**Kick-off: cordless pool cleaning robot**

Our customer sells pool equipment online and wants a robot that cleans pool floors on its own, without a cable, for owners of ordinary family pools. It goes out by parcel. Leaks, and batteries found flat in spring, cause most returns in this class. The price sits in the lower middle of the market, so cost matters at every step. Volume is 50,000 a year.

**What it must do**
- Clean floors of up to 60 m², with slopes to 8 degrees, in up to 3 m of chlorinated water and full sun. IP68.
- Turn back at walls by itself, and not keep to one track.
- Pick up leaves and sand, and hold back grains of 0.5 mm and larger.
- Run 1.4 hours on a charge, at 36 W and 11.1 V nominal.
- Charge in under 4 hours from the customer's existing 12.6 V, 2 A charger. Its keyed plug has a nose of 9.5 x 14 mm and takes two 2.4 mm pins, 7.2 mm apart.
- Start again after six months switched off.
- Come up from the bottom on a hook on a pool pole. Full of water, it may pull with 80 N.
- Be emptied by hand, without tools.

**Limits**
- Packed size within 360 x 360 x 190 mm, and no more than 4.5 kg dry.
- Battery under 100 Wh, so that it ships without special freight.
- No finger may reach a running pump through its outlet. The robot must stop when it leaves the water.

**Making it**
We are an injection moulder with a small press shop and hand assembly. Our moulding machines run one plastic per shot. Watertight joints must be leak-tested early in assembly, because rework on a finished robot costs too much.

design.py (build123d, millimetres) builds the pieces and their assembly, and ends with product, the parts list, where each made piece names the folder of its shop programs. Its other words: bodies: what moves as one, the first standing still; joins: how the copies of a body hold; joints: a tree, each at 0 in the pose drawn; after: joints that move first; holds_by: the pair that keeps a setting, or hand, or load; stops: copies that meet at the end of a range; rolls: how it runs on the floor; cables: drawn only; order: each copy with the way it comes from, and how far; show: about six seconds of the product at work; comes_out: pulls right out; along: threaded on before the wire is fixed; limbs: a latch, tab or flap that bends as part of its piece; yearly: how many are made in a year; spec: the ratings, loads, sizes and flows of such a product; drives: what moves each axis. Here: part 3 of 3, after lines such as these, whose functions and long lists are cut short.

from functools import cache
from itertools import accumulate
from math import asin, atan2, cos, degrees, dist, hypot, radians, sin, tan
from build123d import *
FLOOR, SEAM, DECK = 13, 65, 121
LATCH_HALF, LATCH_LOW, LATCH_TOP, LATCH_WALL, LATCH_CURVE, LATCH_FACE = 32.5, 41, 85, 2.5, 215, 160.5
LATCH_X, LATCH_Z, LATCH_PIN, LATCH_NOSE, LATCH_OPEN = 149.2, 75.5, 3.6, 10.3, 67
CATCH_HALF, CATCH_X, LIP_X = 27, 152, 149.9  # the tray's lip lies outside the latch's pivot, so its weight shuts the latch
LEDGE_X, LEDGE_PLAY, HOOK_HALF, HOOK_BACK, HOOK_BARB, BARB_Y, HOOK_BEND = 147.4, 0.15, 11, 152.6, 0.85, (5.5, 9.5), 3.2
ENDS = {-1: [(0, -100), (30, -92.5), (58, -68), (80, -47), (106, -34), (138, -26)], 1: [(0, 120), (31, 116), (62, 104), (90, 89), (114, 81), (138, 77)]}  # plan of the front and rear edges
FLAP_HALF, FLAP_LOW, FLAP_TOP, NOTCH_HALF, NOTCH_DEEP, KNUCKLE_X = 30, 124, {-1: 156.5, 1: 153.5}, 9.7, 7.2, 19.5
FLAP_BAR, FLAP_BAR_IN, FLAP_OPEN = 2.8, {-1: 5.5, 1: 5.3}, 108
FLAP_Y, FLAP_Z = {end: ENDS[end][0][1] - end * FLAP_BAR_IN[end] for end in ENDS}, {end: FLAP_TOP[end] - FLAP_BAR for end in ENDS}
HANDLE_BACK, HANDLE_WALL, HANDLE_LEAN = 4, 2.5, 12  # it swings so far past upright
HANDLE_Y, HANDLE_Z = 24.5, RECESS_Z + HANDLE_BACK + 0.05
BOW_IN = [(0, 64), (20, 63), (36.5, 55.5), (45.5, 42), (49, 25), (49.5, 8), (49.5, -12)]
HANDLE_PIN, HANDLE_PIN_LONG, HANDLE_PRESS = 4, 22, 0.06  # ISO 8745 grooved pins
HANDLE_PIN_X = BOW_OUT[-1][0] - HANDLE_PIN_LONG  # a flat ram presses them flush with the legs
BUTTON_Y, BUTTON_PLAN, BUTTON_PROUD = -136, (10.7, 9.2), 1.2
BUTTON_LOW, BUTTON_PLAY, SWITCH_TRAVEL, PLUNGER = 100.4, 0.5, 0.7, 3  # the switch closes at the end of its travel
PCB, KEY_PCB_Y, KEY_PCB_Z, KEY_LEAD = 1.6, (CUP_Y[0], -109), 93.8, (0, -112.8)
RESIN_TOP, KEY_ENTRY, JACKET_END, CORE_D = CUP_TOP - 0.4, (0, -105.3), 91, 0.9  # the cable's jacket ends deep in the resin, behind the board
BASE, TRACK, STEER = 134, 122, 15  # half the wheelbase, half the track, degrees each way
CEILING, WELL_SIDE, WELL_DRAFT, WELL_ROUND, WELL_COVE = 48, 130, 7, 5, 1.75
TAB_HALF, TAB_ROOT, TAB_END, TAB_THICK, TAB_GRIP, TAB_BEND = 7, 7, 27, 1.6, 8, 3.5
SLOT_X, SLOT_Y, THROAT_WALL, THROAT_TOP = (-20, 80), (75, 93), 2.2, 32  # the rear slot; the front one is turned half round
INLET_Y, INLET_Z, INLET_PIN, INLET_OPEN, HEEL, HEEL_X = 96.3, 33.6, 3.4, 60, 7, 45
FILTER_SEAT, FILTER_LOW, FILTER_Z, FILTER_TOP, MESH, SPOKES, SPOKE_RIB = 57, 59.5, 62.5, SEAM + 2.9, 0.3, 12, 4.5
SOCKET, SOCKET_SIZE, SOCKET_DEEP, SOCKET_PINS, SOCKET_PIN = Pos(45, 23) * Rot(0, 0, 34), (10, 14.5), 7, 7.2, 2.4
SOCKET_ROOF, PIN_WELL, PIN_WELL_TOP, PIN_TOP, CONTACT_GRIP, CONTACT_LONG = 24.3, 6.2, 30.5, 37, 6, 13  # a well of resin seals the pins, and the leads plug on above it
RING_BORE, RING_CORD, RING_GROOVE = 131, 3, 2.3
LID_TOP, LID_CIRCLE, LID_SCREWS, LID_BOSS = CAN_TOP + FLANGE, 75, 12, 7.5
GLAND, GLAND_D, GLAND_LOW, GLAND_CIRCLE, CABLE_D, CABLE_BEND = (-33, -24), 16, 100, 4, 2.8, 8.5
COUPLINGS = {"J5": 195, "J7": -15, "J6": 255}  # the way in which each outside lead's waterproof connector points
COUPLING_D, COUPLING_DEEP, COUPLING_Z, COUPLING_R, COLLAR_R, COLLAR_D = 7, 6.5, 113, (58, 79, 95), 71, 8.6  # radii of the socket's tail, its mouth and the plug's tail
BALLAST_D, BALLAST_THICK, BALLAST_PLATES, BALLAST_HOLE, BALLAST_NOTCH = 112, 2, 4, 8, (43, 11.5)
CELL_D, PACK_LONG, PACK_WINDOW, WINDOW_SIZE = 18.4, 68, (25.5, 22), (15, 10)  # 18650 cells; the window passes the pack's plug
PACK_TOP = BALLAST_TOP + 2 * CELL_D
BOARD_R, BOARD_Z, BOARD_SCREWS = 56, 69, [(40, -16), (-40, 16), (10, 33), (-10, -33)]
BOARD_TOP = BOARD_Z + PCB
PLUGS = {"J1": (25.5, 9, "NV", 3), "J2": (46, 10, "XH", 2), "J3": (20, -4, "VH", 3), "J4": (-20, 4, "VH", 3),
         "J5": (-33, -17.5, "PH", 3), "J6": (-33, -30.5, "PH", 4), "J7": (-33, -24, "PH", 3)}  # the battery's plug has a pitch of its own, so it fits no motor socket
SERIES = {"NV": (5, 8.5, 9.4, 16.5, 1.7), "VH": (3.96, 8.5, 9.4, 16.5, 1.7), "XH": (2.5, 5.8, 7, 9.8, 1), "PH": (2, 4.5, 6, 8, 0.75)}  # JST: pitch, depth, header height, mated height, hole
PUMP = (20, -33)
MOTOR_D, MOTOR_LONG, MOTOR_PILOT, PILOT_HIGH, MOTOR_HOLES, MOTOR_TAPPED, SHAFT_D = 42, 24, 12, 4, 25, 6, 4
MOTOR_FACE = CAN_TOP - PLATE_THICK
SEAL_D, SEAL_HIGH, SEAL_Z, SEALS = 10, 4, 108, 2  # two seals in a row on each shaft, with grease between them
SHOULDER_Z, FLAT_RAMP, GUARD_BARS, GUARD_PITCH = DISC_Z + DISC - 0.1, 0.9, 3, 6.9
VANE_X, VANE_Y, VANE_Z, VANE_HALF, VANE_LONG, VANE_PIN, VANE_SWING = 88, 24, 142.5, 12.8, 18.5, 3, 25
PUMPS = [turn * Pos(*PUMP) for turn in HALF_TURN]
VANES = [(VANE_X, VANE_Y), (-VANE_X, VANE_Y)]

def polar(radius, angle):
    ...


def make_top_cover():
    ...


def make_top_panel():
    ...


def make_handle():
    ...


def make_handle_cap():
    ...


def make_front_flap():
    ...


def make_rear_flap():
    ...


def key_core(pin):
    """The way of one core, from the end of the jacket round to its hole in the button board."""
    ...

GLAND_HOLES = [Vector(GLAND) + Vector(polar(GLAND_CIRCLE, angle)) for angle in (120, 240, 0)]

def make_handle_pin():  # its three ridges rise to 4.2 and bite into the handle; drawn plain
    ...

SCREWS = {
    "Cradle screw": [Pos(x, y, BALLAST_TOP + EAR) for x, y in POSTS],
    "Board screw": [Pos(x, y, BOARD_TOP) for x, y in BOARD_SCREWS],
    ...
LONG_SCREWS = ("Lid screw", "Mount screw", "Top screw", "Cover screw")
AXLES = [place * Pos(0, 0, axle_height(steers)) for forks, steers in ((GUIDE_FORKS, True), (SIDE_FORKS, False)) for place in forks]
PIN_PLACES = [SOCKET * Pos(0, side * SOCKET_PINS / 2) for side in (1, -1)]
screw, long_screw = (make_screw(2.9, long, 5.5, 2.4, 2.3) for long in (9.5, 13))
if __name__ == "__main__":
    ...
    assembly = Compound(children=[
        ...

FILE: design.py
        Pos() * make_front_flap(),  # Front flap-1
        Pos() * make_rear_flap(),  # Rear flap-1
        Pos() * make_top_cover(),  # Top cover-1
        Pos() * make_top_panel(),  # Top panel-1
        Pos() * make_handle(),  # Handle-1
        Pos() * make_handle_cap(),  # Handle cap-1
        *[Pos(side * HANDLE_PIN_X, HANDLE_Y, HANDLE_Z) * Rot(0, side * 90, 0) * make_handle_pin() for side in (1, -1)],  # Handle pin
        *[place * screw for place in SCREWS["Cradle screw"]],  # Cradle screw
        *[place * screw for place in SCREWS["Board screw"]],  # Board screw
        *[place * screw for place in SCREWS["Plate screw"]],  # Plate screw
        *[place * long_screw for place in SCREWS["Lid screw"]],  # Lid screw
        *[place * screw for place in SCREWS["Cup screw"]],  # Cup screw
        *[place * screw for place in SCREWS["Sensor screw"]],  # Sensor screw
        *[place * long_screw for place in SCREWS["Mount screw"]],  # Mount screw
        *[place * screw for place in SCREWS["Casing screw"]],  # Casing screw
        *[place * long_screw for place in SCREWS["Top screw"]],  # Top screw
        *[place * long_screw for place in SCREWS["Cover screw"]],  # Cover screw
    ])

UP, DOWN, RIGHT, LEFT, FORE, AFT = [0, 0, 1], [0, 0, -1], [1, 0, 0], [-1, 0, 0], [0, -1, 0], [0, 1, 0]
WHITE, GREY, DARK, BLACK = "#f2f2f2 plastic", "#94989c plastic", "#3c3f45 plastic", "#222324 plastic"
MOTOR = "brushless inner-rotor motor 4224, 12 V 35 W, 3000 rpm, ball bearings, 4 mm stainless shaft, hard-chromed and ground"
SWITCH = "sealed tactile switch 6.2 x 6.2 x 5, square actuator, IP68, 12 V 50 mA, 7 N"  # the pumps' suction on a blocked filter pulls the button with 6.5 N at most
CONNECTORS = {"Battery": ("J1",), "Charge": ("J2",), "Motor": ("J3", "J4"), "Sensor": ("J5", "J7"), "Button": ("J6",)}
WHEELS = ["front wheel", "rear wheel", "right wheel", "left wheel"]
FORKS = ["Guide fork-1", "Guide fork-2", "Side fork-1", "Side fork-2"]


def copies(name, count=1, first=1):
    return [f"{name}-{k}" for k in range(first, first + count)]


def screws(name):
    return copies(name, len(SCREWS[name]))


def put(names, way=None, travel=20, **more):
    return {"put": [names] if isinstance(names, str) else names, **({"from": way, "travel": travel} if way else {}), **more}


def hinge(name, on, at, axis, travel=None, **more):
    return {"name": name, "type": "hinge", "on": on, "moves": name, "at": list(at), "axis": axis, **({"range": travel} if travel else {}), **more}


def cable(d, colour, *points):
    return {"d": d, "finish": f"{colour} rubber", "through": [["upper", list(at), list(way)] for at, way in points]}


def plug_top(ref, pin=0):
    x, y, series, _ = PLUGS[ref]
    return x + pin * SERIES[series][0], y, BOARD_TOP + SERIES[series][3]


def motor_wire(ref, side, pin):
    x, y, z = plug_top(ref, pin)
    root = side * (PUMP[1] + (MOTOR_D**2 / 4 - (x - side * PUMP[0]) ** 2) ** 0.5)
    return cable(1.6, ("yellow", "blue", "green")[pin], ((x, root, z + 5), (0, side, 0)), ((x, y - side * 5, z + 5), (0, side, 0)), ((x, y, z), DOWN))


def arched_wire(colour, start, through, end):
    reach = Vector(end[0] - through[0], end[1] - through[1])
    apex = Vector(*through, end[2] + reach.length / 2) + reach / 2
    return cable(1.6, colour, (start, UP), ((*through, BOARD_Z - 4), UP), ((*through, end[2]), UP), (apex, reach.normalized()), (end, DOWN))


def level(angle):
    return Vector(polar(1, angle))


def coupling_end(ref, radius):
    return level(COUPLINGS[ref]) * radius + Vector(0, 0, COUPLING_Z), level(COUPLINGS[ref])


def gland_cable(ref, hole, heading, *points):
    """A short lead from the board, through the cable seal, to its socket on the lid."""
    x, y, start = GLAND_HOLES[hole].X, GLAND_HOLES[hole].Y, LID_TOP - 1.6
    return cable(CABLE_D, "black", (plug_top(ref), UP), ((x, y, GLAND_LOW - 4), UP), ((x, y, start), UP),
                 (Vector(x, y, start + CABLE_BEND) + level(heading) * CABLE_BEND, level(heading)), *points, coupling_end(ref, COUPLING_R[0]))


def outer_cable(ref, turn, radius, *points):
    """A sensor's or the button's own lead: it leaves its plug, turns by so much, and goes on through the points."""
    at, way = coupling_end(ref, COUPLING_R[2])
    arm = way.rotate(Axis.Z, -90 if turn > 0 else 90) * radius
    return cable(CABLE_D, "black", *((at - arm + arm.rotate(Axis.Z, turn * k / 2), way.rotate(Axis.Z, turn * k / 2)) for k in range(3)), *points)


def sensor_cable(ref, side):
    face, bend = VANE_X + 6, CABLE_BEND + 0.5
    return outer_cable(ref, side * 105, bend, ((side * (face + bend), VANE_Y - bend, COUPLING_Z), AFT), ((side * face, VANE_Y, COUPLING_Z), (-side, 0, 0)))


def button_core(colour, pin):
    start, low, end = key_core(pin)
    return cable(CORE_D, colour, (start, DOWN), (low, (end - start).normalized()), (end, UP), ((end.X, end.Y, KEY_PCB_Z), UP))


# The plastics that see the sun are UV-stabilised grades, and the fabric is woven polyester
made = {
    "Tray": ("ABS", DARK), "Guide fork": ("acetal (POM)", BLACK), "Side fork": ("acetal (POM)", BLACK), "Wheel": ("PP", BLACK), "Axle": ("acetal (POM)", BLACK),
    "Scraper": ("TPE", "black rubber"), "Inlet flap": ("acetal (POM)", BLACK), "Filter frame": ("PP", WHITE), "Filter mesh": ("fabric", "#dfe3e6 plastic"),
    "Upper shell": ("ABS", WHITE), "Side panel": ("ABS", GREY), "Latch": ("acetal (POM)", GREY), "Button": ("ABS", "#55565b plastic"), "Light bar": ("PC", "#3fc4c4 plastic"),
    "Button cup": ("ABS", BLACK), "Button board": ("FR4", "green plastic"), "Vane": ("ABS", BLACK), "Housing": ("ABS", WHITE), "Charging pin": ("stainless steel 316", "stainless steel"),
    "Ballast plate": ("galvanised steel DX51D", "zinc steel"), "Battery pad": ("foam", "black rubber"), "Battery cradle": ("ABS", BLACK), "Main board": ("FR4", "green plastic"),
    "Housing lid": ("ABS", WHITE), "Cable seal": ("silicone", "grey rubber"), "Relief plug": ("silicone", "grey rubber"),
    "Motor plate": ("aluminium 5052-H32", "aluminium"), "Impeller": ("PP-GF30", "#2a78b8 plastic"),
    "Pump casing": ("ABS", BLACK), "Front fascia": ("ABS", "#4a4e54 plastic"), "Rear fascia": ("ABS", "#4a4e54 plastic"), "Front flap": ("ABS", "#4a4e54 plastic"), "Rear flap": ("ABS", "#4a4e54 plastic"),
    "Top cover": ("ABS", WHITE), "Top panel": ("ABS", "#b4b6ba plastic"), "Handle": ("ABS", DARK), "Handle cap": ("ABS", DARK),
}
stainless = {"finish": "stainless steel", "material": "stainless steel 316"}

product = {
    "name": "Cordless pool cleaning robot",
    "yearly": 50000,
    "pieces": {
        **{name: {"folder": name.lower().replace(" ", "_"), "material": material, "finish": finish} for name, (material, finish) in made.items()},
        **{name: {"bought": f"TAPPING 2.9x{13 if name in LONG_SCREWS else 9.5}", **stainless} for name in SCREWS},
        "Tray screw": {"bought": "TAPPING 3.5x9.5", **stainless},
        "Washer": {"bought": "wide washer DIN 9021, 4.3 x 12 x 1, A4", **stainless},
        "Motor screw": {"bought": "ISO7045 M3x8", **stainless},  # with a thread-locking patch
        "Impeller nut": {"bought": "ISO10511 M3", **stainless},
        "Handle pin": {"bought": f"grooved pin ISO 8745, {HANDLE_PIN} x {HANDLE_PIN_LONG}, A4", **stainless, "grams": 2.2},
        "Magnet": {"bought": "MAGNET 6x3", "finish": "black paint"},  # epoxy coated
        "O-ring": {"bought": f"ORING {RING_BORE}x{RING_CORD}", "material": "rubber EPDM", "finish": "black rubber"},  # 50 Shore A; drawn round, and squeezed by 23 %
        "Shaft seal": {"bought": f"rotary shaft lip seal {SHAFT_D} x {SEAL_D} x {SEAL_HIGH}, FKM, stainless garter spring", "material": "rubber FKM", "finish": "brown rubber", "grams": 0.5},
        "Motor stator": {"bought": MOTOR, "finish": "zinc steel", "grams": 145,
                         "threads": [{"male": False, "d": 3, "pitch": 0.5, "from": [0, side * MOTOR_HOLES / 2, 0], "to": [0, side * MOTOR_HOLES / 2, -MOTOR_TAPPED]} for side in (1, -1)]},
        "Motor rotor": {"bought": MOTOR, **stainless, "grams": 40,
                        "threads": [{"male": True, "d": 3, "pitch": 0.5, "from": [0, 0, SHOULDER_Z - MOTOR_FACE + 5], "to": [0, 0, SHOULDER_Z - MOTOR_FACE]}]},
        "Battery": {"bought": "lithium-ion battery pack 3S2P 18650, 11.1 V 6 Ah 66.6 Wh, with 10 A protection board and thermistor", "finish": "#2a62c0 plastic", "grams": 320},
        "Desiccant": {"bought": "self-adhesive silica gel sachet, 1 g", "finish": "white plastic", "material": "card", "grams": 1},
        "Hall sensor": {"bought": "potted Hall switch sensor, omnipolar 2 mT, micropower 5 V 10 uA, IP68, flange mount", "finish": "black plastic", "material": "PA6-GF30", "grams": 4},
        "Switch": {"bought": SWITCH, "finish": "black plastic", "grams": 0.3},
        "Switch plunger": {"bought": SWITCH, "finish": "black plastic", "grams": 0.1},
        "Potting": {"bought": "clear polyurethane potting resin", "finish": "clear", "material": "resin", "grams": 19},
        "Pin potting": {"bought": "two-part epoxy potting resin", "finish": "black plastic", "material": "resin", "grams": 0.5},
        "Pin contact": {"bought": f"crimp socket contact for a {SOCKET_PIN} mm pin, gold-plated, 13 A", "finish": "brass", "material": "phosphor bronze", "grams": 0.6},
        **{f"Lead {kind}": {"bought": f"waterproof in-line connector {kind}, 4-pole, keyed, IP68, 2 A", "finish": "black plastic", "material": "PVC", "grams": 1} for kind in ("socket", "plug")},
        **{f"{name} {kind}": {"bought": f"JST {PLUGS[refs[0]][2]} {PLUGS[refs[0]][3]}-way {word}, {dict(NV=10, VH=10, XH=3, PH=2)[PLUGS[refs[0]][2]]} A", "finish": "#eee9d8 plastic", "material": "PA6", "grams": 1}
           for name, refs in CONNECTORS.items() for kind, word in (("socket", "pin header connector"), ("plug", "crimp plug connector"))},
    },
    "bodies": {
        "tray": ["Tray-1"],
        "upper": ["Upper shell-1", *copies("Side panel", 2), "Light bar-1", "Button cup-1", "Button board-1", "Switch-1", "Potting-1", *copies("Hall sensor", 2),
                  "Housing-1", *copies("Charging pin", 2), "Pin potting-1", *copies("Pin contact", 2), *copies("Ballast plate", BALLAST_PLATES), "Battery-1", "Battery pad-1", "Battery cradle-1", "Desiccant-1", "Main board-1",
                  *(copy for name, refs in CONNECTORS.items() for kind in ("socket", "plug") for copy in copies(f"{name} {kind}", len(refs))),
                  "O-ring-1", "Housing lid-1", "Cable seal-1", "Relief plug-1", *copies("Lead socket", len(COUPLINGS)), *copies("Lead plug", len(COUPLINGS)),
                  *copies("Shaft seal", 2 * SEALS), "Motor plate-1", *copies("Motor stator", 2), *copies("Motor screw", 4),
                  "Pump casing-1", "Front fascia-1", "Rear fascia-1", "Top cover-1", "Top panel-1", *(copy for name in SCREWS for copy in screws(name))],
        **{name: [f"Guide fork-{k}", f"Axle-{k}", f"Washer-{k}", f"Tray screw-{k}"] for k, name in enumerate(("front steering", "rear steering"), 1)},
        **{name: [f"Wheel-{k}"] for k, name in enumerate(WHEELS, 1)},
        **{name: [f"Motor rotor-{k}", f"Impeller-{k}", f"Impeller nut-{k}"] for k, name in enumerate(("front pump", "rear pump"), 1)},
        **{name: [f"Vane-{k}", f"Magnet-{k}"] for k, name in enumerate(("right vane", "left vane"), 1)},
        "rear inlet": ["Inlet flap-1"], "front inlet": ["Inlet flap-2"], "front outlet": ["Front flap-1"], "rear outlet": ["Rear flap-1"],
        "right latch": ["Latch-1"], "left latch": ["Latch-2"], "button": ["Button-1", "Switch plunger-1"],
        "handle": ["Handle-1", "Handle cap-1", *copies("Handle pin", 2)],
    },
    "joins": [
        *([f"Axle-{k}", fork_copy, "snap"] for k, fork_copy in enumerate(FORKS, 1)),
        *([copy, "Tray-1", "snap"] for copy in copies("Scraper", 2)), *([copy, "Upper shell-1", "snap"] for copy in copies("Side panel", 2)),
        ["Filter mesh-1", "Filter frame-1", "overmould"], ["Filter frame-1", "Tray-1", "rests"],  # the shut lid holds it there
        *([copy, "Housing-1", "overmould"] for copy in copies("Charging pin", 2)),
        *(["Pin potting-1", copy, "glue"] for copy in ["Housing-1", *copies("Charging pin", 2)]), *([f"Pin contact-{k}", f"Charging pin-{k}", "press"] for k in (1, 2)),
        ["Battery pad-1", "Battery-1", "glue"], ["Desiccant-1", f"Ballast plate-{BALLAST_PLATES}", "glue"],  # both are self-adhesive
        *([copy, "Main board-1", "solder"] for name, refs in CONNECTORS.items() for copy in copies(f"{name} socket", len(refs))),
        *([f"{name} plug-{k}", f"{name} socket-{k}", "press"] for name, refs in CONNECTORS.items() for k in range(1, len(refs) + 1)),  # friction locks
        *([copy, "Housing lid-1", "press"] for copy in [*copies("Shaft seal", 2 * SEALS), "Cable seal-1", "Relief plug-1"]),
        *([plug, socket, "press"] for plug, socket in zip(*(copies(f"Lead {kind}", len(COUPLINGS)) for kind in ("plug", "socket")))),
        ["Switch-1", "Button board-1", "solder"], ["Potting-1", "Button cup-1", "glue"], ["Potting-1", "Button board-1", "glue"],
        *([f"Magnet-{k}", f"Vane-{k}", "glue"] for k in (1, 2)),
        ["Handle cap-1", "Handle-1", "weld"], *([copy, "Handle-1", "press"] for copy in copies("Handle pin", 2)),
    ],
    "limbs": [
        *({"name": name, "of": f"Guide fork-{k}", "box": [[-TAB_HALF - 0.5, TAB_ROOT, CEILING - TAB_GRIP - 1], [TAB_HALF + 0.5, TAB_END + 1, CEILING + 2]],
           "at": [0, end * (BASE - TAB_ROOT), CEILING - TAB_THICK / 2], "axis": [end, 0, 0], "range": [0, TAB_BEND]} for k, end, name in ((1, -1, "front tab"), (2, 1, "rear tab"))),
        *({"name": name, "of": f"Latch-{k}", "box": [[LEDGE_X - 1, -HOOK_HALF, CEILING - LATCH_WALL - 1.5], [HOOK_BACK + 1, BARB_Y[1] + 0.5, CEILING + HOOK_BARB + 1]],
           "at": [side * LIP_X, -side * HOOK_HALF, CEILING - LEDGE_PLAY - LATCH_WALL / 2], "axis": [-side, 0, 0], "range": [0, HOOK_BEND]} for k, side, name in ((1, 1, "right hook"), (2, -1, "left hook"))),
    ],
    "joints": [
        {"name": "opening", "type": "slide", "on": "tray", "moves": "upper", "at": [0, 0, SEAM], "axis": UP, "range": [0, 70], "comes_out": True, "holds_by": "hand", "after": {"right latch": 60, "left latch": 60}},
        # Twisting a guide wheel cams its tab out of the dimple; no finger presses the tab first
        *(hinge(f"{end} steering", "tray", (0, y, CEILING), UP, [-STEER, STEER], after={f"{end} tab": TAB_BEND}, holds_by=[f"Guide fork-{k}", "Tray-1"]) for k, end, y in ((1, "front", -BASE), (2, "rear", BASE))),
        *(hinge(name, on, place.position, RIGHT) for name, on, place in zip(WHEELS, ("front steering", "rear steering", "tray", "tray"), AXLES)),
        *(hinge(name, "upper", (place.position.X, place.position.Y, MOTOR_FACE), UP) for name, place in zip(("front pump", "rear pump"), PUMPS)),
        hinge("rear inlet", "tray", (sum(SLOT_X) / 2, INLET_Y, INLET_Z), LEFT, [0, INLET_OPEN], holds_by="load"),
        hinge("front inlet", "tray", (-sum(SLOT_X) / 2, -INLET_Y, INLET_Z), RIGHT, [0, INLET_OPEN], holds_by="load"),
        hinge("front outlet", "upper", (0, FLAP_Y[-1], FLAP_Z[-1]), LEFT, [0, FLAP_OPEN], holds_by="load"),
        hinge("rear outlet", "upper", (0, FLAP_Y[1], FLAP_Z[1]), RIGHT, [0, FLAP_OPEN], holds_by="load"),
        *(hinge(name, "upper", (x, y, VANE_Z), RIGHT, [-VANE_SWING, VANE_SWING], holds_by="load") for name, (x, y) in zip(("right vane", "left vane"), VANES)),
        # Pulling a latch bends its hook over the lip; no finger presses the hook first
        hinge("right latch", "upper", (LATCH_X, 0, LATCH_Z), FORE, [0, LATCH_OPEN], after={"right hook": HOOK_BEND}, holds_by=["Latch-1", "Tray-1"]),
        hinge("left latch", "upper", (-LATCH_X, 0, LATCH_Z), AFT, [0, LATCH_OPEN], after={"left hook": HOOK_BEND}, holds_by=["Latch-2", "Tray-1"]),
        hinge("handle", "upper", (0, HANDLE_Y, HANDLE_Z), LEFT, [-HANDLE_LEAN, 90], holds_by="hand"),
        {"name": "button", "type": "slide", "on": "upper", "moves": "button", "at": [0, BUTTON_Y, BUTTON_LOW], "axis": DOWN, "range": [-BUTTON_PLAY, SWITCH_TRAVEL], "holds_by": ["Switch plunger-1", "Switch-1"]},
    ],
    "stops": [
        *({"joint": "handle", "at": angle, "between": ["Handle-1", "Top cover-1"]} for angle in (-HANDLE_LEAN, 90)),
        *({"joint": f"{side} latch", "at": LATCH_OPEN, "between": [f"Latch-{k}", "Upper shell-1"]} for k, side in enumerate(("right", "left"), 1)),
        *({"joint": f"{end.lower()} outlet", "at": FLAP_OPEN, "between": [f"{end} flap-1", f"{end} fascia-1"]} for end in ("Front", "Rear")),
        {"joint": "button", "at": -BUTTON_PLAY, "between": ["Button-1", "Upper shell-1"]}, {"joint": "button", "at": SWITCH_TRAVEL, "between": ["Switch plunger-1", "Switch-1"]},
    ],
    # One pump runs at a time. At least 38 L/min leave by 400 mm2 and push with 1.0 N; 5.6 N of weight under water pull 0.8 N down the rated slope of 8 degrees
    "drives": [{"joint": name, "by": [f"Motor stator-{k}", f"Motor rotor-{k}"], "rated": 0.08, "peak": 0.16, "speed": 3000 * 6, "brake": False} for k, name in enumerate(("front pump", "rear pump"), 1)],
    "rolls": {"along": FORE, "wheels": [[name, f"Wheel-{k}"] for k, name in enumerate(WHEELS, 1)]},
    # Rail VBAT: the battery, 9 to 12.6 V, 3.2 A running and 6 A at most, through J1, the 7 A fuse F1 and the switch Q6. J1's third way brings the pack's thermistor to the controller U2.
    # Switched off, Q6 cuts the whole board off the pack. Only its push-button controller U7 stays on, and may draw 0.01 mA. U7 closes Q6 at a press of the button or a voltage on J2,
    # passes each press on to U2, and opens Q6 when U2 tells it to. U2 ends each run with 20 % of the charge left.
    # Rail VM: VBAT through the load switch Q2, for both drivers.
    # Rails +5V (U1, 60 mA: buzzer, Hall sensors, light bar) and +3V3 (U5, 10 mA: U2 and the tilt sensor U6).
    # Charging: a 12.6 V, 2 A CC/CV charger, through the two pins, J2, the 3 A fuse F2 and the switch Q4/Q5. U2 shuts the switch only while it reads the right voltage and 0 to 45 C, and opens it
    # when the pack is full. Open, it leaves the pins dead.
    # Front motor: sensorless driver U3 (8 A peak, limited to 6 A), J3, three wires of 0.75 mm2. Rear motor: U4, J4, likewise. U2 sets each up over an I2C bus of its own, and reads its faults.
    # The motors have no brake or encoder. A pump that runs in air takes a twentieth of its power: by that U2 knows within a second that the robot is out of the water.
    # Hall sensors: J5 (left) and J7 (right) to inputs of U2, three cores each. U6 tells a vane that hangs aside on a slope from one that travel swings. Button and light bar: J6, four cores.
    # The button stops both drives: U2 raises their DRVOFF pins and opens Q2.
    # The leads between lid and board have service loops of 100 mm, and are drawn direct
    "cables": [
        *(motor_wire(ref, side, pin) for ref, side in (("J3", 1), ("J4", -1)) for pin in (-1, 0, 1)),
        *(arched_wire(colour, (end[0], PACK_WINDOW[1], PACK_TOP), (end[0], PACK_WINDOW[1]), end) for colour, end in (("red", plug_top("J1", -1)), ("black", plug_top("J1", 0)), ("white", plug_top("J1", 1)))),
        *(arched_wire(colour, (place * Pos(0, 0, PIN_TOP + CONTACT_LONG - CONTACT_GRIP)).position, tuple((place * Pos(-2, 0)).position)[:2], plug_top("J2", pin))
          for colour, place, pin in zip(("red", "black"), PIN_PLACES, (-0.5, 0.5))),
        gland_cable("J5", 0, 155), sensor_cable("J5", -1),
        gland_cable("J7", 2, 20, ((10, -11, 114.5), RIGHT), ((48, -14.3, 113.3), level(-6))), sensor_cable("J7", 1),
        gland_cable("J6", 1, -50),
        outer_cable("J6", 105, 10.7, ((KEY_ENTRY[0] - 10, KEY_ENTRY[1], COUPLING_Z), RIGHT), ((*KEY_ENTRY, COUPLING_Z - 10), DOWN), ((*KEY_ENTRY, JACKET_END), DOWN)),
        *(button_core(colour, k - 1.5) for k, colour in enumerate(("red", "black", "white", "blue"))),
    ],
    "order": [
        {"group": "board", "steps": [put("Main board-1"), put([copy for name, refs in CONNECTORS.items() for copy in copies(f"{name} socket", len(refs))], UP)]},
        {"group": "motors", "steps": [put("Motor plate-1"), *(put([f"Motor stator-{k}", f"Motor rotor-{k}"], DOWN, 50) for k in (1, 2)), put(copies("Motor screw", 4), UP)]},
        # The greased shaft seals go on after the motors, over a fitting sleeve. The cable seal comes with its three short leads, whose inner plugs pass the floor of its seat
        {"group": "lid", "steps": [
            put("Housing lid-1"), put("@motors", DOWN, 50), put(screws("Plate screw"), DOWN, 40), *(put(copies("Shaft seal", 2, 2 * k + 1), UP, 35) for k in range(SEALS)),
            put("Cable seal-1", UP), put(copies("Lead socket", len(COUPLINGS)), UP)]},
        {"group": "sealed unit", "steps": [
            put("Housing-1"), put(copies("Charging pin", 2), DOWN, 30), put("Pin potting-1", in_place="poured"), put(copies("Pin contact", 2), UP, 80),
            *(put(copy, UP, 100) for copy in copies("Ballast plate", BALLAST_PLATES)),
            put(["Battery-1", "Desiccant-1"], UP, 90), put("Battery pad-1", UP, 50), put("Battery cradle-1", UP, 90), put(screws("Cradle screw"), UP, 90),
            put("@board", UP, 50), put(screws("Board screw"), UP, 50), put([copy for name, refs in CONNECTORS.items() for copy in copies(f"{name} plug", len(refs))], UP, 40),
            put("O-ring-1", UP), put("@lid", UP, 45), put(screws("Lid screw"), DOWN, 100), put("Relief plug-1", UP)]},
        {"group": "switch board", "steps": [put("Button board-1"), put(["Switch-1", "Switch plunger-1"], UP)]},
        {"group": "button unit", "steps": [put("Button cup-1"), put("@switch board", UP), put("Potting-1", in_place="poured")]},
        *({"group": f"vane {k}", "steps": [put(f"Vane-{k}"), put(f"Magnet-{k}", FORE)]} for k in (1, 2)),
        {"group": "front", "steps": [put("Front fascia-1"), put("Front flap-1", AFT, 80)]},
        {"group": "rear", "steps": [put("Rear fascia-1"), put("Rear flap-1", FORE, 50)]},
        {"group": "handle", "steps": [put("Handle-1"), put("Handle cap-1", UP), put("Handle pin-1", RIGHT, 30), put("Handle pin-2", LEFT, 30)]},
        {"group": "grip", "steps": [put("Top panel-1"), put("@handle", path=[[0, 0, -7.5], [0, 75, 0]])]},
        {"group": "top", "steps": [put("Top cover-1"), put("@grip", UP), put(screws("Top screw"), DOWN, 45)]},
        {"group": "filter", "steps": [put("Filter frame-1"), put("Filter mesh-1", UP)]},
        *({"group": f"castor {k}", "steps": [put(copy), put(f"Wheel-{k}", DOWN, 40), put(f"Axle-{k}", RIGHT if k % 2 else LEFT, 40)]} for k, copy in enumerate(FORKS, 1)),
        {"group": "chassis", "steps": [
            put("Tray-1"), *(put(f"@castor {k}", DOWN, 45) for k in (1, 2, 3, 4)), put(copies("Inlet flap", 2), UP, 40), put(copies("Washer", 8), UP, 40), put(copies("Tray screw", 8), UP, 45),
            put(copies("Scraper", 2), DOWN), put("@filter", UP, 25)]},
        put("Upper shell-1"), put(["Button-1", "Light bar-1"], DOWN, 60), put("@button unit", DOWN, 40), put(screws("Cup screw"), DOWN, 45),
        put(copies("Hall sensor", 2), DOWN, 55), put(screws("Sensor screw"), DOWN, 55), put("@sealed unit", DOWN, 80), put(screws("Mount screw"), DOWN, 100),
        *(put(f"Lead plug-{k}", list(level(angle)), 7) for k, angle in enumerate(COUPLINGS.values(), 1)),
        put(copies("Impeller", 2), UP, 30), put(copies("Impeller nut", 2), UP), put("Pump casing-1", UP, 30), put(screws("Casing screw"), UP, 40),
        put("@vane 1", UP, 30), put("@vane 2", UP, 30), put("@front", UP, 40), put("@rear", UP, 45), put("@top", UP, 50), put(screws("Cover screw"), DOWN, 130),
        put("@chassis", DOWN, 60), put("Latch-1", RIGHT), put("Side panel-1", RIGHT, 60), put("Latch-2", LEFT), put("Side panel-2", LEFT, 60),
    ],
    "show": [
        {"move": {"button": SWITCH_TRAVEL}, "seconds": 0.3}, {"move": {"button": 0}, "light": True, "seconds": 0.3},
        {"move": {"rear pump": 360, "rear outlet": 75, "front inlet": 55, "rear inlet": 55, "handle": 90}, "seconds": 0.7},
        {"move": {"rear pump": 2520, "roll": 220, "right vane": 22, "left vane": 22}, "seconds": 1.4, "steady": True},
        {"move": {"rear outlet": 0, "front pump": 360, "front outlet": 75, "right vane": 0, "left vane": 0}, "seconds": 0.6},
        {"move": {"front pump": 2520, "roll": 0, "right vane": -22, "left vane": -22}, "seconds": 1.4, "steady": True},
        {"move": {"front outlet": 0, "front inlet": 0, "rear inlet": 0, "right vane": 0, "left vane": 0, "handle": 0}, "seconds": 0.6},
        {"move": {"right hook": HOOK_BEND, "left hook": HOOK_BEND, "front tab": TAB_BEND, "rear tab": TAB_BEND}, "seconds": 0.1},
        {"move": {"right latch": 60, "left latch": 60, "front steering": STEER, "rear steering": -STEER}, "seconds": 0.5},
        {"move": {"opening": 65, "right hook": 0, "left hook": 0, "front tab": 0, "rear tab": 0}, "seconds": 0.8},
    ],
    "spec": {
        "size": [321, 324, None], "grams": 3640, "volts": 11.1, "watts": 36, "ip": 68, "run_hours": 1.4,
        "loads": [{"on": "Handle-1", "newtons": 80, "way": UP, "at": [0, HANDLE_Y, HANDLE_Z + BOW_IN[0][1]]},  # lifted out full of water
                  {"in": "Housing-1", "bar": 0.3}],  # 3 m of water, which presses from outside
        "flows": [  # from a slot to the filter, and from the filter through the front pump
            {"of": "water", "in": [sum(SLOT_X) / 2, sum(SLOT_Y) / 2, FLOOR + 2], "out": [0, 80, FILTER_SEAT - 4], "open": {"rear inlet": 55}, "bore": 10},
            {"of": "water", "in": [0, 80, FILTER_TOP + 10], "out": [GUARD_PITCH / 2, ENDS[-1][0][1] + 5, FLAP_LOW + 8], "open": {"front outlet": 75}, "bore": 3},  # between two guard bars
        ],
    },
}
